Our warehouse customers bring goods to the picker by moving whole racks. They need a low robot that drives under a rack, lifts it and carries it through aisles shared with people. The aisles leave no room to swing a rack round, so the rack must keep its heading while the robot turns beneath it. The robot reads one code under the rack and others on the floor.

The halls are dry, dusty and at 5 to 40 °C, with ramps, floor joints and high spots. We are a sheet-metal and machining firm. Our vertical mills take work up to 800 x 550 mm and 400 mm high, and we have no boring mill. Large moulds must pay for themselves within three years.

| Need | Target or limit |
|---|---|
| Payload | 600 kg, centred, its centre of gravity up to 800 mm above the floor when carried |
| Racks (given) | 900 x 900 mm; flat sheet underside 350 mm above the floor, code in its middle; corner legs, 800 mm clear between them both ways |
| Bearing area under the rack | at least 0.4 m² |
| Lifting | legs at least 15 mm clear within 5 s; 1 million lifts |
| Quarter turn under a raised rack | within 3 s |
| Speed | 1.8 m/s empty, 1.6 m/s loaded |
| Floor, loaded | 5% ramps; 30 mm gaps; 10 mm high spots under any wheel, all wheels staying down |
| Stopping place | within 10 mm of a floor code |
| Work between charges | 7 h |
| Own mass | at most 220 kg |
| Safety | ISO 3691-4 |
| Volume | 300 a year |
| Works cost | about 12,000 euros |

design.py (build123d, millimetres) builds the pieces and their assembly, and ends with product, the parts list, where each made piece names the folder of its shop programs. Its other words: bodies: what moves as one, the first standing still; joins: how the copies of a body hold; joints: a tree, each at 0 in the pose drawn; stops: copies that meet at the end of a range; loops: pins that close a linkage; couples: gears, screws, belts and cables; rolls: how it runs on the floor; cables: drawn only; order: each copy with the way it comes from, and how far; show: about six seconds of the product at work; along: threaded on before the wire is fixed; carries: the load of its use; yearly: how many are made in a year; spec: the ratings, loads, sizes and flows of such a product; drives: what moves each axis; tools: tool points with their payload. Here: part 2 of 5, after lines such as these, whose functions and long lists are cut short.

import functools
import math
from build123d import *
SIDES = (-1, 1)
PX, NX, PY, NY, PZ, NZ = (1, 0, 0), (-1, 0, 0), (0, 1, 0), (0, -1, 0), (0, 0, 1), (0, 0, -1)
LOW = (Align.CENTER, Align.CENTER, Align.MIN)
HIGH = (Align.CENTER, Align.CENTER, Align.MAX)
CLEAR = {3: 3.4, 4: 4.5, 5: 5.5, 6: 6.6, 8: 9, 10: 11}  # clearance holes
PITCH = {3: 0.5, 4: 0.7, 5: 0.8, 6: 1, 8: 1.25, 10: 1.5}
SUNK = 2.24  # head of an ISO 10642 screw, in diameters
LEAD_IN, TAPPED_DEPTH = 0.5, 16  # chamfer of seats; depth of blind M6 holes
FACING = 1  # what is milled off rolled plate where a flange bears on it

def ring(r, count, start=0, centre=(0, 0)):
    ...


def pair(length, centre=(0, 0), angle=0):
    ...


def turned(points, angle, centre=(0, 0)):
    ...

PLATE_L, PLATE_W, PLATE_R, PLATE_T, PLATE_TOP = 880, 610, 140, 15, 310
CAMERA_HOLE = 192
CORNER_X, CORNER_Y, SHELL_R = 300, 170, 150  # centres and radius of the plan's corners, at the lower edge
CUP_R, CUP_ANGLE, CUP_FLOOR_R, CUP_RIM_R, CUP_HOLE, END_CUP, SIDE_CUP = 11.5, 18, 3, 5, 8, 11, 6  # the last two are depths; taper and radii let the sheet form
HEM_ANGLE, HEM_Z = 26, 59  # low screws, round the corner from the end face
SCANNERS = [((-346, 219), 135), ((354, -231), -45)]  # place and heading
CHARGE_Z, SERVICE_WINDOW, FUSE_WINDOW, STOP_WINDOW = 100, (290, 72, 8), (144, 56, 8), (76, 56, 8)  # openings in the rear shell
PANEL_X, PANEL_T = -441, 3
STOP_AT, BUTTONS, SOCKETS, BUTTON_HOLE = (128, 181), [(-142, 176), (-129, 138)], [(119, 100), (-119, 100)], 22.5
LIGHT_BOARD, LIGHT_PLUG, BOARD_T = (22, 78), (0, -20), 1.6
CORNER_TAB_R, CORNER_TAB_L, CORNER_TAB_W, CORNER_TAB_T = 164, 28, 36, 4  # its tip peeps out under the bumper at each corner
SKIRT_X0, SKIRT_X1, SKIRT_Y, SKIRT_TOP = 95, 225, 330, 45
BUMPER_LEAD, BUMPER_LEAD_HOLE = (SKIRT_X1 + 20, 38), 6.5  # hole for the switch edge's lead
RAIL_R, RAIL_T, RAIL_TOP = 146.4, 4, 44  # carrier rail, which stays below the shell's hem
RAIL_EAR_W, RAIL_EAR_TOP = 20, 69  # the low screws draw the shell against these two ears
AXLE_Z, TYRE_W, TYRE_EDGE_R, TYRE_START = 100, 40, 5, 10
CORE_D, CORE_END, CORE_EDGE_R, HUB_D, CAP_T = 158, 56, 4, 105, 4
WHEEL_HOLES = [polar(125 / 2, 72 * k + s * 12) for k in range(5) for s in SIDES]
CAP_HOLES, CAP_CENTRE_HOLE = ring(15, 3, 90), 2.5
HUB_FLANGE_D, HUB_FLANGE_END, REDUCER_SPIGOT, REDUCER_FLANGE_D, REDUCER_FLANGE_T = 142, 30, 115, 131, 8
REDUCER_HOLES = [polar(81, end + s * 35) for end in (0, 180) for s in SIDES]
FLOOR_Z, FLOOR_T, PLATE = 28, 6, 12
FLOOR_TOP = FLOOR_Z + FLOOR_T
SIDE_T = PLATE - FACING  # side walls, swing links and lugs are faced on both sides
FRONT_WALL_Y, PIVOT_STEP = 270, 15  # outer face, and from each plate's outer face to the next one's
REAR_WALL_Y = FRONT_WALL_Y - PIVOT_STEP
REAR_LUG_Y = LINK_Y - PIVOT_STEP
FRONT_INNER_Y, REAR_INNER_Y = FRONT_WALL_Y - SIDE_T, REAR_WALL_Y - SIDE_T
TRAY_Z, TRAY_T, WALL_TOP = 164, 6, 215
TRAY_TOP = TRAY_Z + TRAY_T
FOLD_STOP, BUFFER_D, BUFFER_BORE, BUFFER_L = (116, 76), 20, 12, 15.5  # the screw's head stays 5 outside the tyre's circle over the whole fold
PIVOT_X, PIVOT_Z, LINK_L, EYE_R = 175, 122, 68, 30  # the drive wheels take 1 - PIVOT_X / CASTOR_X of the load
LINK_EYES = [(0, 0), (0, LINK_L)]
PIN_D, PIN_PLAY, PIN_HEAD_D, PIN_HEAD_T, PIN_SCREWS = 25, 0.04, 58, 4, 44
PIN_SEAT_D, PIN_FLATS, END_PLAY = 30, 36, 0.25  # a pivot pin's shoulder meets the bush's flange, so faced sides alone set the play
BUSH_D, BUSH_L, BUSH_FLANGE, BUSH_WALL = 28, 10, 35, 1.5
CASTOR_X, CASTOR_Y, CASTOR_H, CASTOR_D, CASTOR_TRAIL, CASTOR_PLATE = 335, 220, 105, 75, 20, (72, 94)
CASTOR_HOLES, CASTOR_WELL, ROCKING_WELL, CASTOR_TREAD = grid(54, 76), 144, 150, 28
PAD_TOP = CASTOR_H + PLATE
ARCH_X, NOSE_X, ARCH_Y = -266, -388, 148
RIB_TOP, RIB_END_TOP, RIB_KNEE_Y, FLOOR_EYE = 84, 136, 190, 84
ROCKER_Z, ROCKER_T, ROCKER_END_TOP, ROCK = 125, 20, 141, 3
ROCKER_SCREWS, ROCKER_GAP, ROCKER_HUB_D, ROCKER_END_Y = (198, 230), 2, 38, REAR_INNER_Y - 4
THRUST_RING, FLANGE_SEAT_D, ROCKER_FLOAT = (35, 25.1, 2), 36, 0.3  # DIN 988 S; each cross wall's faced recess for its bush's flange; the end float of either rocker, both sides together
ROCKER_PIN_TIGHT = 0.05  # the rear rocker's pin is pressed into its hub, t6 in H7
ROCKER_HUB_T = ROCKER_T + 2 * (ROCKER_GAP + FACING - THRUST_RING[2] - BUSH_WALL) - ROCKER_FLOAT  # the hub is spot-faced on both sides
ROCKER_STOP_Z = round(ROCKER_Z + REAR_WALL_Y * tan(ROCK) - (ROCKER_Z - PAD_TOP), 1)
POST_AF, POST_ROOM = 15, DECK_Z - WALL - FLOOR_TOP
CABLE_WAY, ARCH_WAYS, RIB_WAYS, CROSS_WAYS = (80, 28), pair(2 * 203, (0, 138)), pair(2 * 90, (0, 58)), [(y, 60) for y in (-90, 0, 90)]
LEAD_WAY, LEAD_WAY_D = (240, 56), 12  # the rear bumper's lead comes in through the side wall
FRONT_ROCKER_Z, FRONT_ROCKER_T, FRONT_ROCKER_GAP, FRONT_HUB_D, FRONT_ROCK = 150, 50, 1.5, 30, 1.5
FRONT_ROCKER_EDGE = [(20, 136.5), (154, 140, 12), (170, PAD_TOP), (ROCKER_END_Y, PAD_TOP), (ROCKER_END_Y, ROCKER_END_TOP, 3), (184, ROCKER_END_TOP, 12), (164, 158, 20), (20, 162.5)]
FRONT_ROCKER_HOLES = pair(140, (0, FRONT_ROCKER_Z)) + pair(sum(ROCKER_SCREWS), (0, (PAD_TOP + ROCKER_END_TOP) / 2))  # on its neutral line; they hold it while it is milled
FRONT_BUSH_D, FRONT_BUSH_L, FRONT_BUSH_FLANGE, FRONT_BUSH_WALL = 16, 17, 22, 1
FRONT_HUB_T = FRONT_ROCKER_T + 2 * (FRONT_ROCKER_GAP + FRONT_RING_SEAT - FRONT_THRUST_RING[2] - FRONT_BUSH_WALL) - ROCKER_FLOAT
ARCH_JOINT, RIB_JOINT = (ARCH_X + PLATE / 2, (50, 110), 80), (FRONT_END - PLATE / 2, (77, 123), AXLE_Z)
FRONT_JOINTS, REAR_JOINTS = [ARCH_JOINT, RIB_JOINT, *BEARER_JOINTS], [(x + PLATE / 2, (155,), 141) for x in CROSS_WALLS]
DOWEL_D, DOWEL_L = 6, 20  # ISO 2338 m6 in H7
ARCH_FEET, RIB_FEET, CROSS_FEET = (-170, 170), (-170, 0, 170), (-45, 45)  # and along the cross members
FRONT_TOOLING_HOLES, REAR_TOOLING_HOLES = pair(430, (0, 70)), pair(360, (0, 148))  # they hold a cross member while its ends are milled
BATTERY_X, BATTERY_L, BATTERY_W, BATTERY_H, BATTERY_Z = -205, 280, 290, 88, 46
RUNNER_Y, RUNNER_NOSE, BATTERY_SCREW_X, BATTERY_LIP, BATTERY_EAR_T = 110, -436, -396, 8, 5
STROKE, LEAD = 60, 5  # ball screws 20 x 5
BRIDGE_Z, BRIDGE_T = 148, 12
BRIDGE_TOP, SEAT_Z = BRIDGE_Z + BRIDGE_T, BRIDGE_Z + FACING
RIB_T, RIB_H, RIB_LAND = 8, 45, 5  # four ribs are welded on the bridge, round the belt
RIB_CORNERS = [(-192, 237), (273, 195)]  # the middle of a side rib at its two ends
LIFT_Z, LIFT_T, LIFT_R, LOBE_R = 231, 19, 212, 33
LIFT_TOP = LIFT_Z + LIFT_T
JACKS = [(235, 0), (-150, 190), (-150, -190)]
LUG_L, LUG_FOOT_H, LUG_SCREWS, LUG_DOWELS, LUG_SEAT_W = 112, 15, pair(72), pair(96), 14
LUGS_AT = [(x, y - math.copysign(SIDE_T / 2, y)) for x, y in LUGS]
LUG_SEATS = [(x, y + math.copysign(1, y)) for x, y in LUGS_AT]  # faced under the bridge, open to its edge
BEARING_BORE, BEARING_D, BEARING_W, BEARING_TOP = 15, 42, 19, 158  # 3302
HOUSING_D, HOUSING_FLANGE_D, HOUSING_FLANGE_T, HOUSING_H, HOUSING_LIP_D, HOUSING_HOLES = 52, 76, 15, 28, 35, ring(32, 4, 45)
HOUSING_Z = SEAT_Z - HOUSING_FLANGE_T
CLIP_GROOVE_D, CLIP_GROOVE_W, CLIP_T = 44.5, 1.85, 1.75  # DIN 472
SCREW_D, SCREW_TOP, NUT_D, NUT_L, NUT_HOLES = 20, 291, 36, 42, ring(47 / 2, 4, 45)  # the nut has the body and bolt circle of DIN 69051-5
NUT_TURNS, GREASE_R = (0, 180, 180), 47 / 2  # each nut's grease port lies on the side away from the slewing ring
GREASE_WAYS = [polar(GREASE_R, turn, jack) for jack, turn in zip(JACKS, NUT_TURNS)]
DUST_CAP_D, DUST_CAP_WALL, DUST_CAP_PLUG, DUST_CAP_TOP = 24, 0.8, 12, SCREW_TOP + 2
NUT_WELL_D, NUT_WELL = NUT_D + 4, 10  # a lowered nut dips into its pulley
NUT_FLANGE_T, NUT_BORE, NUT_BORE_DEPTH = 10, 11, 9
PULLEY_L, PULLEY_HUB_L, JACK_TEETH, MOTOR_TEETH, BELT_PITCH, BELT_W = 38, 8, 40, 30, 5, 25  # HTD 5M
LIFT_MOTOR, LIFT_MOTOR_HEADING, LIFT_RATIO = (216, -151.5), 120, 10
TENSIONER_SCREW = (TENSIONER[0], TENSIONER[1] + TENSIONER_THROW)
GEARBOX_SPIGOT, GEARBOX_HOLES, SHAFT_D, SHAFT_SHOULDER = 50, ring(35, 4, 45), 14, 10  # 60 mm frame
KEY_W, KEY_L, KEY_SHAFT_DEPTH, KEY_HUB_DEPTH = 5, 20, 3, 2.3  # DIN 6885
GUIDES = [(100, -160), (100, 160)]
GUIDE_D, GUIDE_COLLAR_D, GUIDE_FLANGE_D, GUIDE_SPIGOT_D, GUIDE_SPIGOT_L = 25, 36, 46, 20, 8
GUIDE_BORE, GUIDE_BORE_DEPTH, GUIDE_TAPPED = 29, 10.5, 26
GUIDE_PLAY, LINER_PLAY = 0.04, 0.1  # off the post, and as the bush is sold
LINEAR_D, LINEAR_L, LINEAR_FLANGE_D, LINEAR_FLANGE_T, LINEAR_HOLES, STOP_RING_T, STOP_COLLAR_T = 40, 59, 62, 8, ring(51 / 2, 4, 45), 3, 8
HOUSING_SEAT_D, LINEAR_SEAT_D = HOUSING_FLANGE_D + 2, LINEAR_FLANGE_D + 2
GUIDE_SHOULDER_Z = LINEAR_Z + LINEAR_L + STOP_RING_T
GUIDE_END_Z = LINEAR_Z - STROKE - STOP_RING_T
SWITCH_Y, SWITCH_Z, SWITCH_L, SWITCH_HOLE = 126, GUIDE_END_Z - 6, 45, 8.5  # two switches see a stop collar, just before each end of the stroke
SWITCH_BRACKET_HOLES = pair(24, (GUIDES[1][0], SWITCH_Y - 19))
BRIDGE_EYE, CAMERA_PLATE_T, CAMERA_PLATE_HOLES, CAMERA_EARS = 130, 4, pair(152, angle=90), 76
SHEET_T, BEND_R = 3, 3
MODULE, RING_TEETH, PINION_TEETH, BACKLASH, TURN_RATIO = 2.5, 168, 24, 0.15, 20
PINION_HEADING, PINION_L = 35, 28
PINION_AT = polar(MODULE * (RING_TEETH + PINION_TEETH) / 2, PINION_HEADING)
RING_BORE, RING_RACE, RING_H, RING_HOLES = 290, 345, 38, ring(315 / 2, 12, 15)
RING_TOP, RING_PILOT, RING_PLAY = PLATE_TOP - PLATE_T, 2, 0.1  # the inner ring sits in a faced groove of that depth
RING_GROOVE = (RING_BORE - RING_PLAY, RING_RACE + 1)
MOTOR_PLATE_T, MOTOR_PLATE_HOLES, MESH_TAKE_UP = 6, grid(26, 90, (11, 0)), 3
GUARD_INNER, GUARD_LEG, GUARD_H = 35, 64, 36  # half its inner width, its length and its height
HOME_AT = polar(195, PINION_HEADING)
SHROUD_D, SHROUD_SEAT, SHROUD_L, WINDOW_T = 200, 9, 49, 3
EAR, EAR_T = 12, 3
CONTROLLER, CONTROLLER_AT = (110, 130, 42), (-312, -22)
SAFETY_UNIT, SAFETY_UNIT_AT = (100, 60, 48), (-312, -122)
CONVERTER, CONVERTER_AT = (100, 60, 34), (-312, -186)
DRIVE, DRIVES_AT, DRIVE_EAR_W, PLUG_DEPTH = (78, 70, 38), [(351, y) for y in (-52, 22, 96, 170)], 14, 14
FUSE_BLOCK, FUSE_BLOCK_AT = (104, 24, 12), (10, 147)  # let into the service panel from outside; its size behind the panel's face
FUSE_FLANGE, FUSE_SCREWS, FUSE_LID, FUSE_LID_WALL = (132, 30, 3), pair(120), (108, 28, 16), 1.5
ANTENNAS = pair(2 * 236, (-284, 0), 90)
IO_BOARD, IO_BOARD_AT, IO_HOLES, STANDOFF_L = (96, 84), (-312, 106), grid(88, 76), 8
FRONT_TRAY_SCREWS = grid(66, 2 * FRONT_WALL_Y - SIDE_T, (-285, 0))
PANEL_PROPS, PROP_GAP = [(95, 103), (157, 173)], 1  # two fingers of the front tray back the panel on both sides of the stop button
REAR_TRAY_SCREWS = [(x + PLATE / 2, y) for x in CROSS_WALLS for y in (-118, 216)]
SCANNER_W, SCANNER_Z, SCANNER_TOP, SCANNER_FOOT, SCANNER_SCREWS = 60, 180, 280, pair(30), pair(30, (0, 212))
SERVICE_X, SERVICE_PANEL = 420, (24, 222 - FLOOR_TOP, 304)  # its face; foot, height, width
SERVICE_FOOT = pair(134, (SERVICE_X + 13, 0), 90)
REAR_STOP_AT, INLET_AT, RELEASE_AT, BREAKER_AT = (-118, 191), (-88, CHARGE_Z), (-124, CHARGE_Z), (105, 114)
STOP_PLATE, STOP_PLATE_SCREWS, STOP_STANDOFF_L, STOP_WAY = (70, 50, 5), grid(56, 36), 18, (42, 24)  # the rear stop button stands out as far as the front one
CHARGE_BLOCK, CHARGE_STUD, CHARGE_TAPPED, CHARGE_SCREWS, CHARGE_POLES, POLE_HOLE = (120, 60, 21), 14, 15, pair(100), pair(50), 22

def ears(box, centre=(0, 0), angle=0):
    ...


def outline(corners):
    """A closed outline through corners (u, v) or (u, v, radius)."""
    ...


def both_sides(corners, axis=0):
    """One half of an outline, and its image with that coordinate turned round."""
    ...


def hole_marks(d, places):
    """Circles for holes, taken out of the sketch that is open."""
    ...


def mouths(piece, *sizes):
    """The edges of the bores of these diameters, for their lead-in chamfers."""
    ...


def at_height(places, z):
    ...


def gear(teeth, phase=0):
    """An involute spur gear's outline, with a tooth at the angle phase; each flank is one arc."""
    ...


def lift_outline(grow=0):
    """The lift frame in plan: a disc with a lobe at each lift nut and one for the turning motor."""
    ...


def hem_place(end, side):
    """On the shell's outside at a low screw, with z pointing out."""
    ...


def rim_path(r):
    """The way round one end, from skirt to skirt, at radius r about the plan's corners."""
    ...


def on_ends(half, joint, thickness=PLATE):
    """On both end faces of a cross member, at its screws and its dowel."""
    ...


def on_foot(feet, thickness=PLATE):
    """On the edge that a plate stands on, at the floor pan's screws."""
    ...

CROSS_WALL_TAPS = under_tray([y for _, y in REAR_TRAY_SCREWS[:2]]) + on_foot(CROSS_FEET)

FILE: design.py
def make_front_rocker():
    with BuildPart() as rocker:
        with BuildSketch():
            add(outline(both_sides(FRONT_ROCKER_EDGE)))
            add(hole_marks(FRONT_BUSH_D, [(0, FRONT_ROCKER_Z)]) + hole_marks(CLEAR[6], FRONT_ROCKER_HOLES), mode=Mode.SUBTRACT)
        extrude(amount=FRONT_ROCKER_T)
        with Locations((0, FRONT_ROCKER_Z, 0), (0, FRONT_ROCKER_Z, FRONT_ROCKER_T)):
            Cylinder(FRONT_HUB_D / 2, FRONT_ROCKER_T - FRONT_HUB_T, mode=Mode.SUBTRACT)
        chamfer(mouths(rocker, FRONT_BUSH_D), LEAD_IN)
        with Locations(*[Plane((s * y, ROCKER_END_TOP, FRONT_ROCKER_T / 2), z_dir=(0, 1, 0)) for s in SIDES for y in ROCKER_SCREWS]):
            Hole(CLEAR[8] / 2)
    return rocker.part


def make_floor_rib():
    """Its tall ends keep the side walls upright beside the wheels."""
    with BuildPart() as rib:
        with BuildSketch():
            add(outline(both_sides([(FRONT_INNER_Y, FLOOR_TOP), (FRONT_INNER_Y, RIB_END_TOP), (FRONT_INNER_Y - 22, RIB_END_TOP, 6), (RIB_KNEE_Y, RIB_TOP, 20)])))
            add(hole_marks(CLEAR[6], FRONT_TOOLING_HOLES), mode=Mode.SUBTRACT)
            with Locations(*RIB_WAYS):
                SlotOverall(*CABLE_WAY, mode=Mode.SUBTRACT)
        extrude(amount=PLATE)
        with Locations(*on_ends(FRONT_INNER_Y, RIB_JOINT), *on_foot(RIB_FEET)):
            Hole(3, TAPPED_DEPTH)
    return rib.part


def make_battery_runner():
    """The battery slides on it, out over the bumper, and its rear lip goes under the hook."""
    back, lip = BATTERY_X + BATTERY_L / 2 + BATTERY_LIP + 1, BATTERY_Z + BATTERY_EAR_T + 0.5
    corners = [(RUNNER_NOSE, FLOOR_TOP), (back + 10, FLOOR_TOP), (back + 10, lip + 10, 4), (back - 7, lip + 10, 2), (back - 7, lip), (back, lip), (back, BATTERY_Z), (RUNNER_NOSE, BATTERY_Z, 3)]
    with BuildPart() as runner:
        with BuildSketch():
            add(outline(corners))
        extrude(amount=PLATE)
        with Locations(Plane((BATTERY_SCREW_X, BATTERY_Z, PLATE / 2), z_dir=(0, 1, 0))):
            Hole(3)
    return runner.part


def cross_wall(flange_z):
    """One of the two walls that the rear rocker swings between; they bridge the castors. The bush's flange lies in the face at flange_z."""
    inner, leg = REAR_INNER_Y, CASTOR_Y - ROCKING_WELL / 2 - 4
    with BuildPart(mode=Mode.PRIVATE) as wall:
        with BuildSketch():
            add(outline(both_sides([(leg, FLOOR_TOP), (leg, ROCKER_STOP_Z + 2, 14), (inner, ROCKER_STOP_Z + 2), (inner, TRAY_Z)])))
            add(hole_marks(BUSH_D, [(0, ROCKER_Z)]) + hole_marks(CLEAR[6], REAR_TOOLING_HOLES), mode=Mode.SUBTRACT)
            with Locations(*CROSS_WAYS):
                SlotOverall(*CABLE_WAY, mode=Mode.SUBTRACT)
        extrude(amount=PLATE)
        with Locations((0, ROCKER_Z, flange_z)):
            Cylinder(FLANGE_SEAT_D / 2, 2 * FACING, mode=Mode.SUBTRACT)
        chamfer(mouths(wall, BUSH_D), LEAD_IN)
        with Locations(*CROSS_WALL_TAPS, *on_ends(inner, REAR_JOINTS[0])):
            Hole(3, TAPPED_DEPTH)
    return wall.part


def make_inner_cross_wall():
    return cross_wall(PLATE)


def make_outer_cross_wall():
    return cross_wall(0)


def make_skirt():
    with BuildPart() as skirt:
        with BuildSketch():
            Rectangle(SKIRT_X1 - SKIRT_X0, SKIRT_TOP - FLOOR_Z, align=(Align.CENTER, Align.MIN))
        extrude(amount=FLOOR_T)
    return skirt.part


def make_corner_tab():
    """It lies under the floor plate and keeps the bumper up at a corner; its square tip is at the origin."""
    with BuildPart() as tab:
        with BuildSketch():
            add(outline([(0, 0, 1), *both_sides([(-CORNER_TAB_W / 2, CORNER_TAB_W / 2, 2), (-CORNER_TAB_L, CORNER_TAB_W / 2, 2)], 1)]))
        extrude(amount=CORNER_TAB_T)
    return tab.part


def make_bumper_rail():
    """Only its two round-topped ears reach up into the shell."""
    ear_h = RAIL_EAR_TOP - FLOOR_Z
    with BuildPart(mode=Mode.PRIVATE) as keep:
        with Locations((CORNER_X, 0, FLOOR_Z)):
            Box(PLATE_L, PLATE_L, RAIL_TOP - FLOOR_Z, align=LOW)
        for s in SIDES:
            with BuildSketch(Plane(hem_place(1, s).origin, x_dir=Vector(PZ), z_dir=hem_place(1, s).z_dir)):
                with Locations((RAIL_EAR_TOP - HEM_Z - ear_h / 2, 0)):
                    SlotOverall(ear_h, RAIL_EAR_W)
            extrude(amount=-4 * RAIL_T)
    with BuildPart() as rail:
        with BuildSketch(Plane.YZ.offset(SKIRT_X1 + 1)):
            with Locations((-CORNER_Y - RAIL_R, FLOOR_Z)):
                Rectangle(RAIL_T, ear_h + 1, align=Align.MIN)
        sweep(path=rim_path(RAIL_R))
        add(keep.part, mode=Mode.INTERSECT)
        with Locations(*[hem_place(1, s) for s in SIDES]):
            Hole(2, 12)
        with Locations(Plane.XZ * Pos(*BUMPER_LEAD, CORNER_Y + RAIL_R)):
            Hole(BUMPER_LEAD_HOLE / 2, 2 * RAIL_T)
    return rail.part


def make_rocker():
    end, knee = ROCKER_END_Y, CASTOR_Y - CASTOR_PLATE[1] / 2 - 6
    half = [(30, ROCKER_Z - 34, 40), (knee - 10, PAD_TOP, 20), (end, PAD_TOP), (end, ROCKER_END_TOP, 3), (knee, ROCKER_END_TOP, 20), (30, ROCKER_Z + 32, 40)]
    with BuildPart() as rocker:
        with BuildSketch():
            add(outline(both_sides(half)))
            add(hole_marks(PIN_D, [(0, ROCKER_Z)]), mode=Mode.SUBTRACT)
        extrude(amount=ROCKER_T)
        with Locations((0, ROCKER_Z, 0), (0, ROCKER_Z, ROCKER_T)):
            Cylinder(ROCKER_HUB_D / 2, ROCKER_T - ROCKER_HUB_T, mode=Mode.SUBTRACT)
        chamfer(mouths(rocker, PIN_D), LEAD_IN)
        with Locations(*[Plane((s * y, ROCKER_END_TOP, ROCKER_T / 2), z_dir=(0, 1, 0)) for s in SIDES for y in ROCKER_SCREWS]):
            Hole(CLEAR[8] / 2)
    return rocker.part


def make_castor_pad():
    with BuildPart() as pad:
        with BuildSketch():
            RectangleRounded(*CASTOR_PLATE, 6)
            add(hole_marks(8, [(0, y - CASTOR_Y) for y in ROCKER_SCREWS]) + hole_marks(6, CASTOR_HOLES), mode=Mode.SUBTRACT)
        extrude(amount=PLATE)
    return pad.part


def flanged_pin(length):
    """The head's underside lies on z = 0; two screws hold it."""
    with BuildPart(mode=Mode.PRIVATE) as pin:
        Cylinder(PIN_HEAD_D / 2, PIN_HEAD_T, align=LOW)
        Cylinder((PIN_D - PIN_PLAY) / 2, length, align=HIGH)
        chamfer(pin.edges().group_by(Axis.Z)[0], 2 * LEAD_IN)
        chamfer(pin.edges().group_by(Axis.Z)[-1], LEAD_IN)
        with Locations(*at_height(pair(PIN_SCREWS), PIN_HEAD_T)):
            Hole(CLEAR[6] / 2)
    return pin.part


PIN_L, PIN_SHOULDER, ROCKER_PIN_L = PIVOT_STEP + BUSH_L, PIVOT_STEP - BUSH_WALL - END_PLAY, 2 * (PLATE + ROCKER_GAP) + ROCKER_T


def make_pivot_pin():
    """The flats of its head clear the wheel reducer's flange."""
    with BuildPart() as pin:
        add(flanged_pin(PIN_L))
        Cylinder((PIN_SEAT_D - PIN_PLAY) / 2, PIN_SHOULDER, align=HIGH)
        chamfer([e for e in mouths(pin, round(PIN_SEAT_D - PIN_PLAY, 2)) if e.center().Z < -1], LEAD_IN)
        Box(2 * PIN_HEAD_D, PIN_FLATS, 4 * PIN_L, mode=Mode.INTERSECT)
    return pin.part


def make_rocker_pin():
    """Its middle, at the origin, is pressed into the rear rocker; its ends turn in the bushes of the two cross walls."""
    with BuildPart() as pin:
        Cylinder((PIN_D - PIN_PLAY) / 2, ROCKER_PIN_L)
        chamfer(pin.edges().filter_by(GeomType.CIRCLE), 2 * LEAD_IN)
        Cylinder((PIN_D + ROCKER_PIN_TIGHT) / 2, ROCKER_HUB_T)
    return pin.part


def make_fold_buffer():
    with BuildPart() as buffer:
        Cylinder(BUFFER_D / 2, BUFFER_L, align=LOW)
        Hole(BUFFER_BORE / 2)
    return buffer.part


def make_swing_link():
    """Both eyes have a bush, so the load hangs in the link's own plane; the lower one is at the origin."""
    with BuildPart() as link:
        with BuildSketch():
            add(outline(both_sides([(EYE_R, -EYE_R + 3, 22), (EYE_R, LINK_L + EYE_R - 3, 22)])))
            add(hole_marks(BUSH_D, LINK_EYES), mode=Mode.SUBTRACT)
        extrude(amount=SIDE_T)
        chamfer(mouths(link, BUSH_D), LEAD_IN)
    return link.part


def footed_eye(eye, bore, holes):
    """An eye with two feet, screwed and dowelled under the bridge."""
    top = SEAT_Z - PIVOT_Z
    with BuildPart(mode=Mode.PRIVATE) as lug:
        with BuildSketch():
            add(outline(both_sides([(eye, -eye, 22), (eye, top - LUG_FOOT_H, 3), (LUG_L / 2, top - LUG_FOOT_H, 2), (LUG_L / 2, top)])))
            add(hole_marks(bore, [(0, 0)]) + holes, mode=Mode.SUBTRACT)
        extrude(amount=SIDE_T)
        chamfer(mouths(lug, bore), LEAD_IN)
        for d, places in ((CLEAR[6], LUG_SCREWS), (DOWEL_D, LUG_DOWELS)):
            with Locations(*[Plane((u, top, SIDE_T / 2), z_dir=PY) for u, _ in places]):
                Hole(d / 2)
    return lug.part


def make_bridge_lug():
    """A front lug; its bush turns on a pin of the front frame."""
    return footed_eye(EYE_R - 3, BUSH_D, [])


def make_link_lug():
    """A rear lug; it holds the pin that hangs in a swing link."""
    return footed_eye(EYE_R - 2, PIN_SEAT_D, hole_marks(6, pair(PIN_SCREWS)))


def shell_post(length):
    with BuildPart(mode=Mode.PRIVATE) as post:
        with BuildSketch():
            RegularPolygon(POST_AF / 2, 6, major_radius=False)
        extrude(amount=length)
        with Locations((0, 0, 0), (0, 0, length)):
            Hole(3, TAPPED_DEPTH)
    return post.part


def make_end_post():
    return shell_post(POST_ROOM - END_CUP)


def make_side_post():
    return shell_post(POST_ROOM - SIDE_CUP)


# ---------------------------------------------------------------- lift and turntable


def under_lugs(holes):
    return [p for lug in LUGS_AT for p in turned(holes, 0, lug)]


def make_lift_bridge():
    (front, _), (rear, _) = RIB_CORNERS
    ear, front_y, rear_y = -PIVOT_X - LUG_L / 2 - 4, REAR_WALL_Y + 1, REAR_LUG_Y + 1
    edge = front - RIB_T - 2 * RIB_LAND
    half = [(edge, 190, 10), (ear, 225, 10), (ear, front_y, 4), (ear + LUG_L + 8, front_y, 10), (-75, 240, 20), (PIVOT_X - LUG_L, rear_y, 20), (-ear, rear_y, 10), (rear + RIB_T + RIB_LAND, 210, 6)]
    with BuildPart() as bridge:
        with BuildSketch():
            add(outline(both_sides(half, 1)))
            Circle(BRIDGE_EYE / 2, mode=Mode.SUBTRACT)
            with Locations((-130, 0)):
                RectangleRounded(90, 240, 25, mode=Mode.SUBTRACT)
            with Locations(*pair(2 * 145, (-22, 0), 90)):
                RectangleRounded(110, 80, 25, mode=Mode.SUBTRACT)
            with Locations((130, -10)):
                RectangleRounded(80, 150, 25, mode=Mode.SUBTRACT)
            with Locations(Pos(*PINION_AT) * Rot(0, 0, PINION_HEADING) * Pos(-4, 0)):
                RectangleRounded(100, 72, 12, mode=Mode.SUBTRACT)  # the turning motor and the home switch's lead ride through here
            add(hole_marks(HOUSING_D, JACKS) + hole_marks(LINEAR_D, GUIDES) + hole_marks(GEARBOX_SPIGOT + PIN_PLAY, [LIFT_MOTOR]), mode=Mode.SUBTRACT)
            add(hole_marks(CLEAR[5], turned(GEARBOX_HOLES, LIFT_MOTOR_HEADING, LIFT_MOTOR)) + hole_marks(10, [TENSIONER_SCREW]), mode=Mode.SUBTRACT)
            add(hole_marks(6, [p for jack in JACKS for p in turned(HOUSING_HOLES, 0, jack)] + under_lugs(LUG_SCREWS)) + hole_marks(DOWEL_D, under_lugs(LUG_DOWELS)), mode=Mode.SUBTRACT)
            add(hole_marks(5, [p for guide in GUIDES for p in turned(LINEAR_HOLES, 0, guide)] + SWITCH_BRACKET_HOLES + CAMERA_PLATE_HOLES), mode=Mode.SUBTRACT)
        extrude(amount=BRIDGE_T)
        with BuildSketch():  # faced seats of the flanges and the lugs
            add(hole_marks(HOUSING_SEAT_D, JACKS) + hole_marks(LINEAR_SEAT_D, GUIDES))
            with Locations(*LUG_SEATS):
                SlotCenterToCenter(LUG_L, LUG_SEAT_W)
        extrude(amount=FACING, mode=Mode.SUBTRACT)
        chamfer([e for e in mouths(bridge, HOUSING_D, LINEAR_D, round(GEARBOX_SPIGOT + PIN_PLAY, 2)) if e.center().Z < 2 * FACING], LEAD_IN)
    return bridge.part


def bridge_rib(length):
    with BuildPart(mode=Mode.PRIVATE) as rib:
        with BuildSketch():
            add(outline(both_sides([(length / 2, 0), (length / 2, RIB_H, 3)])))
        extrude(amount=RIB_T)
    return rib.part


def make_front_rib():
    return bridge_rib(2 * (RIB_CORNERS[0][1] + RIB_T + 3))


def make_rear_rib():
    return bridge_rib(2 * (RIB_CORNERS[1][1] + RIB_T))


def make_side_rib():
    return bridge_rib(round(math.dist(*RIB_CORNERS) - 0.5, 1))


def make_bearing_housing():
    seat = BEARING_TOP - BEARING_W - HOUSING_Z
    with BuildPart() as housing:
        Cylinder(HOUSING_FLANGE_D / 2, HOUSING_FLANGE_T, align=LOW)
        Cylinder((HOUSING_D - PIN_PLAY) / 2, HOUSING_H, align=LOW)
        with Locations((0, 0, HOUSING_H)):
            CounterBoreHole(HOUSING_LIP_D / 2, BEARING_D / 2, HOUSING_H - seat)
        chamfer(housing.edges().group_by(Axis.Z)[-1], LEAD_IN)
        with Locations((0, 0, seat + BEARING_W)):
            Cylinder(CLIP_GROOVE_D / 2, CLIP_GROOVE_W, align=LOW, mode=Mode.SUBTRACT)
        with Locations(*HOUSING_HOLES):
            Hole(CLEAR[6] / 2)
    return housing.part


GUIDE_L = GUIDE_SHOULDER_Z - GUIDE_END_Z
GUIDE_H = LIFT_Z + GUIDE_SPIGOT_L - GUIDE_END_Z


def make_guide_post():
    with BuildPart() as post:
        Cylinder((GUIDE_D - GUIDE_PLAY) / 2, GUIDE_L, align=LOW)
        with Locations((0, 0, GUIDE_L)):
            Cylinder(GUIDE_FLANGE_D / 2, LIFT_Z - GUIDE_SHOULDER_Z, align=LOW)
        with Locations((0, 0, GUIDE_H)):
            Cylinder((GUIDE_SPIGOT_D - PIN_PLAY) / 2, GUIDE_SPIGOT_L, align=HIGH)
        chamfer(post.edges().group_by(Axis.Z)[0] + post.edges().group_by(Axis.Z)[-1], 2 * LEAD_IN)
        Hole(4, GUIDE_TAPPED)
        with Locations((0, 0, GUIDE_H)):
            Hole(5, GUIDE_TAPPED)
    return post.part


def make_stop_ring():
    with BuildPart() as buffer:
        Cylinder(GUIDE_COLLAR_D / 2, STOP_RING_T, align=LOW)
        Hole(GUIDE_D / 2 - 0.2)
    return buffer.part


def make_stop_collar():
    with BuildPart() as collar:
        Cylinder(GUIDE_COLLAR_D / 2, STOP_COLLAR_T, align=LOW)
        Hole(CLEAR[8] / 2)
    return collar.part


def angle_section(foot, height):
    """A bracket's section: the upright's outer face on u = 0, the foot toward -u."""
    return outline([(-foot, 0), (0, 0, BEND_R + SHEET_T), (0, height), (-SHEET_T, height), (-SHEET_T, SHEET_T, BEND_R), (-foot, SHEET_T)])


def channel_section(inner, height):
    """A U's section, its back on v = 0; inner is half its clear width."""
    return outline(both_sides([(inner + SHEET_T, 0, BEND_R + SHEET_T), (inner + SHEET_T, height), (inner, height), (inner, SHEET_T, BEND_R)]))


SWITCH_BRACKET = (28, BRIDGE_Z - SWITCH_Z + 10, 40)  # foot, height, width
SWITCH_DROPS = (BRIDGE_Z - SWITCH_Z, BRIDGE_Z - SWITCH_Z - STROKE)


def make_switch_bracket():
    foot, height, width = SWITCH_BRACKET
    with BuildPart() as bracket:
        with BuildSketch(Plane.XZ):
            add(angle_section(foot, height))
        extrude(amount=width / 2, both=True)
        with Locations(*[(y - SWITCH_Y, x - GUIDES[1][0]) for x, y in SWITCH_BRACKET_HOLES]):
            Hole(CLEAR[5] / 2)
        with Locations(*[Plane.YZ * Pos(0, z) for z in SWITCH_DROPS]):
            Hole(SWITCH_HOLE / 2, 2 * SHEET_T)
    return bracket.part


def make_camera_plate():
    with BuildPart() as plate:
        with BuildSketch():
            RectangleRounded(CAMERA_EARS + 16, BRIDGE_EYE + 40, 12)
            add(hole_marks(CLEAR[5], CAMERA_PLATE_HOLES) + hole_marks(4, ring(CAMERA_EARS / 2, 4)), mode=Mode.SUBTRACT)
        extrude(amount=CAMERA_PLATE_T)
    return plate.part


def make_lift_frame():
    with BuildPart() as frame:
        with BuildSketch():
            add(lift_outline())
            with Locations(Pos(*PINION_AT) * Rot(0, 0, PINION_HEADING)):
                RectangleRounded(66, 66, 6, mode=Mode.SUBTRACT)
            add(hole_marks(DUST_CAP_D, JACKS) + hole_marks(8, RING_HOLES) + hole_marks(SWITCH_HOLE, [HOME_AT]), mode=Mode.SUBTRACT)
            add(hole_marks(6, turned(MOTOR_PLATE_HOLES, PINION_HEADING, PINION_AT) + GREASE_WAYS), mode=Mode.SUBTRACT)
        extrude(amount=LIFT_T)
        with Locations((0, 0, LIFT_T)):
            CounterBoreHole(CAMERA_HOLE / 2, SHROUD_D / 2 + 0.2, SHROUD_SEAT)
        add(tube(*RING_GROOVE[::-1], LIFT_T - RING_PILOT, LIFT_T), mode=Mode.SUBTRACT)
        with Locations(*at_height(GUIDES, LIFT_T)):
            CounterBoreHole(GUIDE_SPIGOT_D / 2, GUIDE_BORE / 2, GUIDE_BORE_DEPTH)
        with Locations(*at_height([p for jack in JACKS for p in turned(NUT_HOLES, 0, jack)], LIFT_T)):
            CounterBoreHole(CLEAR[6] / 2, NUT_BORE / 2, NUT_BORE_DEPTH)
    return frame.part


def make_camera_shroud():
    with BuildPart() as shroud:
        Cylinder(SHROUD_D / 2, SHROUD_L, align=LOW)
        Hole(CAMERA_HOLE / 2)
    return shroud.part


def make_camera_window():
    """It keeps dust and fingers out of the lift."""
    with BuildPart() as window:
        Cylinder(SHROUD_D / 2, WINDOW_T, align=LOW)
    return window.part


def make_motor_plate():
    """Its slots let the pinion's backlash be set."""
    with BuildPart() as plate:
        with BuildSketch():
            with Locations((3, 0)):
                RectangleRounded(76, 106, 6)
            Circle(GEARBOX_SPIGOT / 2 + 0.1, mode=Mode.SUBTRACT)
            with Locations(*MOTOR_PLATE_HOLES):
                SlotCenterToCenter(MESH_TAKE_UP, CLEAR[6], mode=Mode.SUBTRACT)
        extrude(amount=MOTOR_PLATE_T)
        with Locations(*at_height(GEARBOX_HOLES, MOTOR_PLATE_T)):
            CounterSinkHole(CLEAR[5] / 2, SUNK * 2.5, counter_sink_angle=90)
    return plate.part


def make_pinion_guard():
    """A U round the pinion, its back on z = 0; its legs end 4 from the ring's teeth and keep fingers out of the mesh."""
    with BuildPart() as guard:
        with BuildSketch(Plane.YZ):
            add(channel_section(GUARD_INNER, GUARD_LEG))
        extrude(amount=GUARD_H / 2, both=True)
    return guard.part


def keyed_bore(d):
    """A bore with its DIN 6885 keyway toward +x."""
    with BuildSketch(mode=Mode.PRIVATE) as bore:
        Circle(d / 2)
        Rectangle(d / 2 + KEY_HUB_DEPTH, KEY_W, align=(Align.MIN, Align.CENTER))
    return bore.face()

def make_pinion():
    with BuildPart() as pinion:
        with BuildSketch():
            add(gear(PINION_TEETH))
            add(keyed_bore(SHAFT_D), mode=Mode.SUBTRACT)
        extrude(amount=PINION_L)
    return pinion.part


# ---------------------------------------------------------------- trays and brackets


def scanner_feet(end):
    place, heading = SCANNERS[end > 0]
    return turned(SCANNER_FOOT, heading, place)


def make_front_tray():
    tip = PANEL_X + PANEL_T + PROP_GAP
    with BuildPart() as tray:
        with BuildSketch():
            props = [c for a, b in PANEL_PROPS for c in ((NOSE_X, a, 3), (tip, a, 2), (tip, b, 2), (NOSE_X, b, 3))]
            add(outline([*both_sides([(NOSE_X, FRONT_WALL_Y + 4, 20), (-242, FRONT_WALL_Y + 4, 6)], 1), *props]))
            add(hole_marks(CLEAR[6], FRONT_TRAY_SCREWS) + hole_marks(6, ANTENNAS) + hole_marks(3, turned(IO_HOLES, 0, IO_BOARD_AT)), mode=Mode.SUBTRACT)
            add(hole_marks(4, ears(CONTROLLER, CONTROLLER_AT) + ears(SAFETY_UNIT, SAFETY_UNIT_AT) + ears(CONVERTER, CONVERTER_AT) + scanner_feet(-1)), mode=Mode.SUBTRACT)
        extrude(amount=TRAY_T)
    return tray.part


def make_rear_tray():
    """Its edges are cut back under the drives' plugs; the tongues that carry their rear ears back the service panel."""
    front, rear, tip = DRIVES_AT[0][0] - DRIVE[0] / 2, DRIVES_AT[0][0] + DRIVE[0] / 2, SERVICE_X - SHEET_T - PROP_GAP
    tongues = lambda root, end: [c for _, y in DRIVES_AT for c in ((root, y - DRIVE_EAR_W / 2), (end(y), y - DRIVE_EAR_W / 2, 2), (end(y), y + DRIVE_EAR_W / 2, 2), (root, y + DRIVE_EAR_W / 2))]
    left = [(front, -92), (front - EAR, -92, 4), (front - EAR, -272, 8), (403, -272, 30), (403, -190, 8), (392, -175, 8), (392, -152, 4), (tip, -152, 3), (tip, -92, 3), (rear, -92)]
    with BuildPart() as tray:
        with BuildSketch():
            add(outline([
                *left, *tongues(rear, lambda y: tip if y < SERVICE_PANEL[2] / 2 else rear + EAR), (rear, 238, 12),
                (front - 4, 238, 4), (front - 4, 207, 2), (front, 207), *tongues(front, lambda y: front - EAR)[::-1],
            ]))
            add(hole_marks(CLEAR[6], REAR_TRAY_SCREWS), mode=Mode.SUBTRACT)
            add(hole_marks(4, [p for place in DRIVES_AT for p in ears(DRIVE, place)] + scanner_feet(1)), mode=Mode.SUBTRACT)
        extrude(amount=TRAY_T)
    return tray.part


SCANNER_BRACKET, LEVELLING_HOLE = (50, 58), 4.8  # length, height


def make_scanner_bracket():
    """A U; the play of its side holes lets the scan plane be levelled."""
    length, height = SCANNER_BRACKET
    with BuildPart() as bracket:
        with BuildSketch(Plane.YZ):
            add(channel_section(SCANNER_W / 2, height))
        extrude(amount=length / 2, both=True)
        with Locations(*SCANNER_FOOT):
            Hole(CLEAR[4] / 2)
        with Locations(*[Plane.XZ * Pos(u, z - TRAY_TOP) for u, z in SCANNER_SCREWS]):
            Hole(LEVELLING_HOLE / 2)
    return bracket.part


# Holes of the service panel's upright: diameter, y, z
SERVICE_HOLES = [
    *[(d, y, CHARGE_Z) for d, places in ((CLEAR[6], CHARGE_SCREWS), (POLE_HOLE, CHARGE_POLES)) for y, _ in places],
    *[(BUTTON_HOLE, y, z) for y, z in (INLET_AT, RELEASE_AT, BREAKER_AT)],
    *[(4, y, z) for y, z in turned(STOP_PLATE_SCREWS, 0, REAR_STOP_AT) + turned(FUSE_SCREWS, 0, FUSE_BLOCK_AT)],
]
SERVICE_CUTS = [(*STOP_WAY, *REAR_STOP_AT), (FUSE_BLOCK[0] + 2, FUSE_BLOCK[1] + 2, *FUSE_BLOCK_AT)]  # width, height, y, z
SERVICE_CUT_R = 2


def make_service_panel():
    """It stands on the rear frame with its foot outward, so the rear shell has no wiring."""
    foot, height, width = SERVICE_PANEL
    with BuildPart() as panel:
        with BuildSketch(Plane.XZ):
            add(angle_section(foot, height))
        extrude(amount=width / 2, both=True)
        with Locations(*[(SERVICE_X - SHEET_T - x, y) for x, y in SERVICE_FOOT]):
            Hole(CLEAR[6] / 2)
        for d, y, z in SERVICE_HOLES:
            with Locations(Plane.YZ * Pos(-y, z - FLOOR_TOP)):
                Hole(d / 2, 2 * SHEET_T)
        with BuildSketch(Plane.YZ):
            for across, high, y, z in SERVICE_CUTS:
                with Locations((-y, z - FLOOR_TOP)):
                    RectangleRounded(across, high, SERVICE_CUT_R)
        extrude(amount=-SHEET_T, mode=Mode.SUBTRACT)
    return panel.part


def make_stop_plate():
    """The yellow ground of the rear stop button. It goes onto its standoffs through the shell's window."""
    with BuildPart() as plate:
        with BuildSketch():
            RectangleRounded(*STOP_PLATE)
            Circle(BUTTON_HOLE / 2, mode=Mode.SUBTRACT)
            add(hole_marks(CLEAR[4], STOP_PLATE_SCREWS), mode=Mode.SUBTRACT)
        extrude(amount=SHEET_T)
    return plate.part


def make_io_board():
    with BuildPart() as board:
        with BuildSketch():
            RectangleRounded(*IO_BOARD, 3)
            add(hole_marks(3.2, IO_HOLES), mode=Mode.SUBTRACT)
        extrude(amount=BOARD_T)
    return board.part


# ---------------------------------------------------------------- standard parts

CAP_HEADS = {3: (5.5, 2.5), 4: (7, 3), 5: (8.5, 4), 6: (10, 5), 8: (13, 6), 10: (16, 8)}  # ISO 4762: head, key
BUTTON_HEADS = {4: (7.6, 2.2, 2.5), 6: (10.5, 3.3, 4)}  # ISO 7380: head, height, key
SUNK_KEYS = {4: 2.5, 5: 3, 8: 5}  # ISO 10642
PAN_HEADS = {2.2: (4.2, 1.8), 2.9: (5.5, 2.4)}


@functools.cache
def make_screw(name):
    """A screw by its standard and size; the face that bears on the work lies on z = 0."""
    kind, size = name.split()
    d, length = map(float, size.lstrip("M").split("x"))
    with BuildPart() as screw:
        Cylinder(d / 2, length, align=HIGH)
        chamfer(screw.edges().group_by(Axis.Z)[0], min(0.12 * d, 0.6))
        if kind == "ISO4762":
            (head, key), top = CAP_HEADS[d], d
            Cylinder(head / 2, top, align=LOW)
            chamfer(screw.edges().group_by(Axis.Z)[-1], d / 10)
        elif kind == "ISO7380":
            head, top, key = BUTTON_HEADS[d]
            Cylinder(head / 2, top, align=LOW)
            fillet(screw.edges().group_by(Axis.Z)[-1], 0.85 * top)
        elif kind == "ISO10642":
            top, key = 0, SUNK_KEYS[d]
            Cone(d / 2, SUNK * d / 2, (SUNK - 1) * d / 2, align=HIGH)
        else:
            (head, top), key = PAN_HEADS[d], 0.6 * d
            Cylinder(head / 2, top, align=LOW)
            fillet(screw.edges().group_by(Axis.Z)[-1], 0.4 * top)
        with BuildSketch(Plane.XY.offset(top)):
            RegularPolygon(key / 2, 6, major_radius=False)
        extrude(amount=-0.45 * d, mode=Mode.SUBTRACT)
    return screw.part


def tube(d, bore, z0, z1):
    with BuildPart(mode=Mode.PRIVATE) as sleeve:
        with BuildSketch(Plane.XY.offset(z0)):
            Circle(d / 2)
            if bore:
                Circle(bore / 2, mode=Mode.SUBTRACT)
        extrude(amount=z1 - z0)
    return sleeve.part


def hexagon(af, bore, z0, z1):
    with BuildPart(mode=Mode.PRIVATE) as nut:
        with BuildSketch(Plane.XY.offset(z0)):
            RegularPolygon(af / 2, 6, major_radius=False)
            Circle(bore / 2, mode=Mode.SUBTRACT)
        extrude(amount=z1 - z0)
    return nut.part


# Outside, bore, thickness: ISO 7089 M6, ISO 7093 M6, DIN 6340 M10, GN 184 22
PLATE_WASHER, DECK_WASHER, GUIDE_WASHER, SHAFT_WASHER = (12, 6.4, 1.6), (18, 6.4, 1.6), (28, 10.5, 4), (22, 5.5, 3.5)


def make_washer(size):
    outside, bore, thickness = size
    return tube(outside, bore, 0, thickness)


def make_shaft_washer():
    outside, bore, thickness = SHAFT_WASHER
    with BuildPart() as washer:
        Cylinder(outside / 2, thickness, align=LOW)
        with Locations((0, 0, thickness)):
            CounterSinkHole(bore / 2, SUNK * 2.5, counter_sink_angle=90)
    return washer.part


GROMMET_WALL, GROMMET_LIP = 1.5, 3


def make_lead_grommet():
    bore, lip = LEAD_WAY_D - 2 * GROMMET_WALL, LEAD_WAY_D + 2 * GROMMET_LIP
    with BuildPart() as grommet:
        add([tube(lip, bore, -GROMMET_WALL, 0), tube(LEAD_WAY_D, bore, 0, SIDE_T), tube(lip, bore, SIDE_T, SIDE_T + GROMMET_WALL)])
    return grommet.part


def make_grommet():
    """A rubber ring that lines a cable way; the plate lies between z = 0 and PLATE."""
    (length, width), wall, lip = CABLE_WAY, GROMMET_WALL, GROMMET_LIP
    with BuildPart() as grommet:
        for grow, z0, z1 in ((lip, -wall, 0), (0, 0, PLATE), (lip, PLATE, PLATE + wall)):
            with BuildSketch(Plane.XY.offset(z0)):
                SlotOverall(length + 2 * grow, width + 2 * grow)
                SlotOverall(length - 2 * wall, width - 2 * wall, mode=Mode.SUBTRACT)
            extrude(amount=z1 - z0)
    return grommet.part


def make_cable_clip(width, thickness, rise):
    """The cable runs along x, that far above the face that the clip sticks to, and is pushed in from above."""
    with BuildPart() as clip:
        with BuildSketch():
            RectangleRounded(20, 17, 2)
        extrude(amount=1.5)
        with BuildSketch(Plane.YZ):
            Rectangle(4, rise, align=(Align.CENTER, Align.MIN))
            with Locations((0, rise)):
                RectangleRounded(width + 2.6, thickness + 2.6, thickness / 2 + 1.2)
                RectangleRounded(width + 0.2, thickness + 0.2, thickness / 2, mode=Mode.SUBTRACT)
                Rectangle(0.7 * width, thickness, align=(Align.CENTER, Align.MIN), mode=Mode.SUBTRACT)
        extrude(amount=4, both=True)
    return clip.part


SHOULDER_L, SHOULDER_THREAD_L = 16, 16


def make_shoulder_screw():
    """ISO 7379, 12 x 16; the shoulder's end lies on z = 0."""
    with BuildPart() as screw:
        Cylinder(5, SHOULDER_THREAD_L, align=HIGH)
        Cylinder(6, SHOULDER_L, align=LOW)
        add(tube(18, 0, SHOULDER_L, SHOULDER_L + 9))
        with BuildSketch(Plane.XY.offset(SHOULDER_L + 9)):
            RegularPolygon(3, 6, major_radius=False)
        extrude(amount=-5, mode=Mode.SUBTRACT)
    return screw.part


def make_bush(d, length, flange, wall):
    with BuildPart() as bush:
        add(tube(d, d - 2 * wall, wall - length, 0))
        add(tube(flange, d - 2 * wall, 0, wall))
    return bush.part


def make_plain_pin(d, length):
    with BuildPart() as pin:
        Cylinder(d / 2, length, align=LOW)
        chamfer(pin.edges().filter_by(GeomType.CIRCLE), 0.6)
    return pin.part


NIPPLE_THREAD_L = 5.5


def make_grease_nipple():
    """DIN 71412 C, M6; its head points to +x."""
    flats, height, head_z = 9, 12.5, 8
    with BuildPart() as nipple:
        Cylinder(3, NIPPLE_THREAD_L, align=HIGH)
        chamfer(nipple.edges().group_by(Axis.Z)[0], 0.6)
        with BuildSketch():
            RegularPolygon(flats / 2, 6, major_radius=False, rotation=30)
        extrude(amount=height)
        with BuildSketch(Plane.XY.offset(head_z)):
            add(outline([(0, 0), (0, 3), (4.5, 3), (5.9, 2.45), (7.3, 2.45), (8.3, 3.25), (9.4, 3.25), (12, 1.6), (12, 0)]))
        revolve(axis=Axis((0, 0, head_z), PX))
        add(tube(2.5, 0, -NIPPLE_THREAD_L, head_z), mode=Mode.SUBTRACT)
    return nipple.part


def make_key():
    """DIN 6885 A."""
    with BuildPart() as key:
        with BuildSketch():
            SlotOverall(KEY_L, KEY_W)
        extrude(amount=KEY_W)
        chamfer(key.faces().sort_by(Axis.Z)[0].edges() + key.faces().sort_by(Axis.Z)[-1].edges(), 0.3)
    return key.part


def key_place(d, z):
    return Pos(d / 2 - KEY_SHAFT_DEPTH, 0, z) * Rot(0, 90, 0)


def key_seat(d, z):
    with BuildPart(mode=Mode.PRIVATE) as seat:
        with BuildSketch(Plane(key_place(d, z))):
            SlotOverall(KEY_L, KEY_W)
        extrude(amount=KEY_W)
    return seat.part


STANDOFF_THREAD_L = 6


def make_standoff(d, flats, length):
    stud, undercut = STANDOFF_THREAD_L, 1.5 * PITCH[d]
    with BuildPart() as standoff:
        Cylinder(0.59 * flats, length, align=LOW)
        chamfer(standoff.edges().filter_by(GeomType.CIRCLE), 0.08 * flats)
        with BuildSketch():
            RegularPolygon(flats / 2, 6, major_radius=False, rotation=30)
        extrude(amount=length, mode=Mode.INTERSECT)
        with Locations((0, 0, length)):
            Cylinder(d / 2, stud, align=HIGH, mode=Mode.SUBTRACT)
        Cylinder(d / 2 - 0.65 * PITCH[d], undercut, align=HIGH)
        with Locations((0, 0, -undercut)):
            Cylinder(d / 2, stud - undercut, align=HIGH)
        chamfer(standoff.edges().group_by(Axis.Z)[0], 0.6 * PITCH[d])
    return standoff.part


# ---------------------------------------------------------------- motors and reducers

WHEEL_MOTOR, SMALL_MOTOR = (80, 100, 36, 22), (60, 70, 34, 22)  # frame, and the lengths of stator, brake and encoder


def motor_block(frame, z0, z1):
    with BuildPart(mode=Mode.PRIVATE) as block:
        with Locations((0, 0, z0)):
            Box(frame, frame, z1 - z0, align=LOW)
        chamfer(block.edges().filter_by(Axis.Z), frame / 8)
    return block.part


def motor_sockets(motor, channels=1):
    """The mouths of the sockets for power, brake and encoder, and for an encoder's second channel; all face the rear."""
    frame, length, brake, _ = motor
    encoder = [(s * (0.4 * frame + 4), 0, -length - brake - 12) for s in (1, -1)[:channels]]
    return (0, -frame / 2 - 7, -length), (-0.35 * frame, 0.35 * frame, -length - brake - 6), *encoder


def make_stator(motor):
    """The flange lies on z = 0 and the motor behind it."""
    frame, length, _, _ = motor
    with BuildPart() as stator:
        add(motor_block(frame, -length, 0))
        add(tube(0.55 * frame + 1, 0, 13 - length, -13), mode=Mode.SUBTRACT)  # air gap
        Hole(frame / 8 + 0.05)
        with Locations(motor_sockets(motor)[0]):
            Box(20, 14, 28, align=LOW)
    return stator.part


def make_rotor(motor, reach):
    """Magnets, shaft and the reducer's input, which reaches that far past the flange."""
    frame, length, brake, _ = motor
    with BuildPart() as rotor:
        add(tube(frame / 4, 0, -length - brake - 8, reach))
        add(tube(0.55 * frame, 0, 13.5 - length, -13.5))
    return rotor.part


def make_brake(motor):
    frame, length, brake, _ = motor
    with BuildPart() as coil:
        add(motor_block(frame - 2, -length - brake, -length))
        Hole(frame / 8 + 0.05)
        with Locations(motor_sockets(motor)[1]):
            Cylinder(3.5, 6, align=LOW)
    return coil.part


def make_encoder(motor, channels=1):
    frame, length, brake, cover = motor
    back = -length - brake - cover
    with BuildPart() as encoder:
        add(tube(0.8 * frame, 0, back, back + cover))
        fillet(encoder.edges().group_by(Axis.Z)[0], 4)
        add(tube(frame / 4 + 0.5, 0, back + cover - 9, back + cover), mode=Mode.SUBTRACT)
        with Locations(*motor_sockets(motor, channels)[2:]):
            Box(10, 12, 11, align=LOW)
    return encoder.part


HUB_END, SPINDLE_D, SPINDLE_END = CORE_END - CAP_T, 80, 44


def make_reducer_carrier():
    with BuildPart() as carrier:
        add(tube(REDUCER_SPIGOT - PIN_PLAY, 0, -PLATE, 0))
        with BuildSketch():
            Circle(REDUCER_FLANGE_D / 2)
            for u, v in REDUCER_HOLES[:2]:  # its ears reach past the hub, so that the drive comes out from the side
                SlotCenterPoint((0, 0), (u, v), 24)
        extrude(amount=REDUCER_FLANGE_T)
        add(tube(SPINDLE_D, 0, 0, SPINDLE_END))
        Hole(WHEEL_MOTOR[0] / 8 + 0.05)
        add(tube(SPINDLE_D + 10, 0, 30, 36))  # holds the hub's bearings
        with Locations(*at_height(REDUCER_HOLES, REDUCER_FLANGE_T)):
            CounterSinkHole(CLEAR[8] / 2, SUNK * 4, counter_sink_angle=90)
    return carrier.part


def make_reducer_hub():
    with BuildPart() as hub:
        add(tube(HUB_D - PIN_PLAY, 0, TYRE_START, HUB_END))
        add(tube(HUB_FLANGE_D, 0, TYRE_START, HUB_FLANGE_END))
        add(tube(SPINDLE_D + 0.1, 0, 0, SPINDLE_END + 0.2), mode=Mode.SUBTRACT)
        add(tube(SPINDLE_D + 10.2, 0, 29.8, 36.2), mode=Mode.SUBTRACT)
        with Locations(*WHEEL_HOLES):
            Hole(3)
        with Locations(*CAP_HOLES):
            Hole(2)
    return hub.part


INLINE_L, ANGLE_DROP, ANGLE_REACH, OUTPUT_IN = 70, 62, 55, 35
SHAFT_KEY_Z, SHAFT_TAPPED = SHAFT_SHOULDER + PINION_L / 2, 14


def gearbox(length):
    """A planetary reducer of 60 mm frame, its face on z = 0."""
    frame = SMALL_MOTOR[0]
    with BuildPart(mode=Mode.PRIVATE) as case:
        with BuildSketch():
            RectangleRounded(frame, frame, 4)
        extrude(amount=-length)
        add(tube(GEARBOX_SPIGOT, 0, 0, 3))
        add(tube(20.1, 0, -OUTPUT_IN, 3), mode=Mode.SUBTRACT)
        add(tube(40.2, 0, -OUTPUT_IN - 0.2, 8.2 - OUTPUT_IN), mode=Mode.SUBTRACT)
        with Locations(*GEARBOX_HOLES):
            Cylinder(2.5, 12, align=HIGH, mode=Mode.SUBTRACT)
    return case.part


def make_inline_reducer():
    with BuildPart() as case:
        add(gearbox(INLINE_L))
        Hole(SMALL_MOTOR[0] / 8 + 0.05)
    return case.part


ANGLE_FLANGE = Plane((ANGLE_REACH, 0, -ANGLE_DROP), x_dir=(0, -1, 0), z_dir=(-1, 0, 0)).location * Rot(0, 0, 90)


def make_angle_reducer():
    frame = SMALL_MOTOR[0]
    with BuildPart() as case:
        add(gearbox(ANGLE_DROP + frame / 2))
        add(ANGLE_FLANGE * motor_block(frame, 0, ANGLE_REACH - frame / 2))
        add(ANGLE_FLANGE * tube(frame / 4 + 0.1, 0, 0, ANGLE_REACH - 8), mode=Mode.SUBTRACT)
        add(tube(18, 0, -ANGLE_DROP - 9, -OUTPUT_IN), mode=Mode.SUBTRACT)
    return case.part


def shaft_end(hub):
    return SHAFT_SHOULDER + hub - 0.5


def make_output_shaft(hub, tail=0):
    end = shaft_end(hub)
    with BuildPart() as shaft:
        add(tube(20, 0, -OUTPUT_IN, SHAFT_SHOULDER))
        add(tube(40, 0, -OUTPUT_IN, 8 - OUTPUT_IN))  # planet carrier
        add(tube(SHAFT_D - 0.02, 0, -OUTPUT_IN - tail, end))
        add(key_seat(SHAFT_D, SHAFT_KEY_Z), mode=Mode.SUBTRACT)
        add(tube(5, 0, end - SHAFT_TAPPED, end), mode=Mode.SUBTRACT)
    return shaft.part


# ---------------------------------------------------------------- lift parts as sold

SCREW_SHOULDER = BEARING_TOP + PULLEY_L - NUT_WELL
SCREW_END = BEARING_TOP - BEARING_W - 8
JACK_KEY_Z = (BEARING_TOP + SCREW_SHOULDER) / 2


def make_lead_screw():
    with BuildPart() as screw:
        add(tube(SCREW_D, 0, SCREW_SHOULDER, SCREW_TOP))
        add(tube(BEARING_BORE, 0, SCREW_END, SCREW_SHOULDER))
        chamfer(screw.edges().group_by(Axis.Z)[0] + screw.edges().group_by(Axis.Z)[-1], 2 * LEAD_IN)
        add(key_seat(BEARING_BORE, JACK_KEY_Z), mode=Mode.SUBTRACT)
    return screw.part


def make_lift_nut():
    """A ball nut; its balls and wipers are not drawn"""
    with BuildPart() as nut:
        Cylinder(29, NUT_FLANGE_T, align=HIGH)
        Box(58, 44, NUT_FLANGE_T, align=HIGH, mode=Mode.INTERSECT)
        Cylinder(NUT_D / 2, NUT_L, align=HIGH)
        Hole(SCREW_D / 2 + 0.1)
        with Locations(*NUT_HOLES):
            Hole(3, NUT_FLANGE_T)
        with Locations((GREASE_R, 0)):  # grease way, from the flange's face to the balls
            Hole(2, NUT_FLANGE_T - 2)
        with Locations(Plane.YZ * Pos(0, -NUT_FLANGE_T / 2)):
            Cylinder(1.5, GREASE_R, align=LOW, mode=Mode.SUBTRACT)
    return nut.part


def make_dust_cap():
    """It is plugged into the lift frame up to its collar, on z = 0, and covers the screw above the nut."""
    top = DUST_CAP_TOP - LIFT_TOP
    with BuildPart() as cap:
        add([tube(DUST_CAP_D, 0, -DUST_CAP_PLUG, top), tube(DUST_CAP_D + 4, 0, 0, 1)])
        add(tube(DUST_CAP_D - 2 * DUST_CAP_WALL, 0, -DUST_CAP_PLUG, top - DUST_CAP_WALL), mode=Mode.SUBTRACT)
    return cap.part


def make_bearing_outer():
    with BuildPart() as race:
        add(tube(BEARING_D, 29, -BEARING_W, 0))
        add(tube(32.2, 0, -14.1, -4.9), mode=Mode.SUBTRACT)
    return race.part


def make_bearing_inner():
    with BuildPart() as race:
        add(tube(26, BEARING_BORE, -BEARING_W, 0))
        add(tube(32.1, BEARING_BORE, -14, -5))  # the two rows of balls
    return race.part


def make_circlip():
    with BuildPart() as clip:
        add(tube(CLIP_GROOVE_D, 36.5, 0, CLIP_T))
        with Locations((CLIP_GROOVE_D / 2, 0)):
            Box(12, 5, 3 * CLIP_T, mode=Mode.SUBTRACT)
    return clip.part


def make_lock_nut():
    with BuildPart() as nut:
        add(tube(25, BEARING_BORE, -5, 0))
        with PolarLocations(12.5, 4):
            Box(4, 4, 12, mode=Mode.SUBTRACT)
    return nut.part


def pitch_r(teeth):
    return teeth * BELT_PITCH / (2 * math.pi)


BELT_LAND, BELT_BACK, BELT_TOOTH = 0.57, 1.2, 2  # inside and outside the pitch line, and the teeth's height
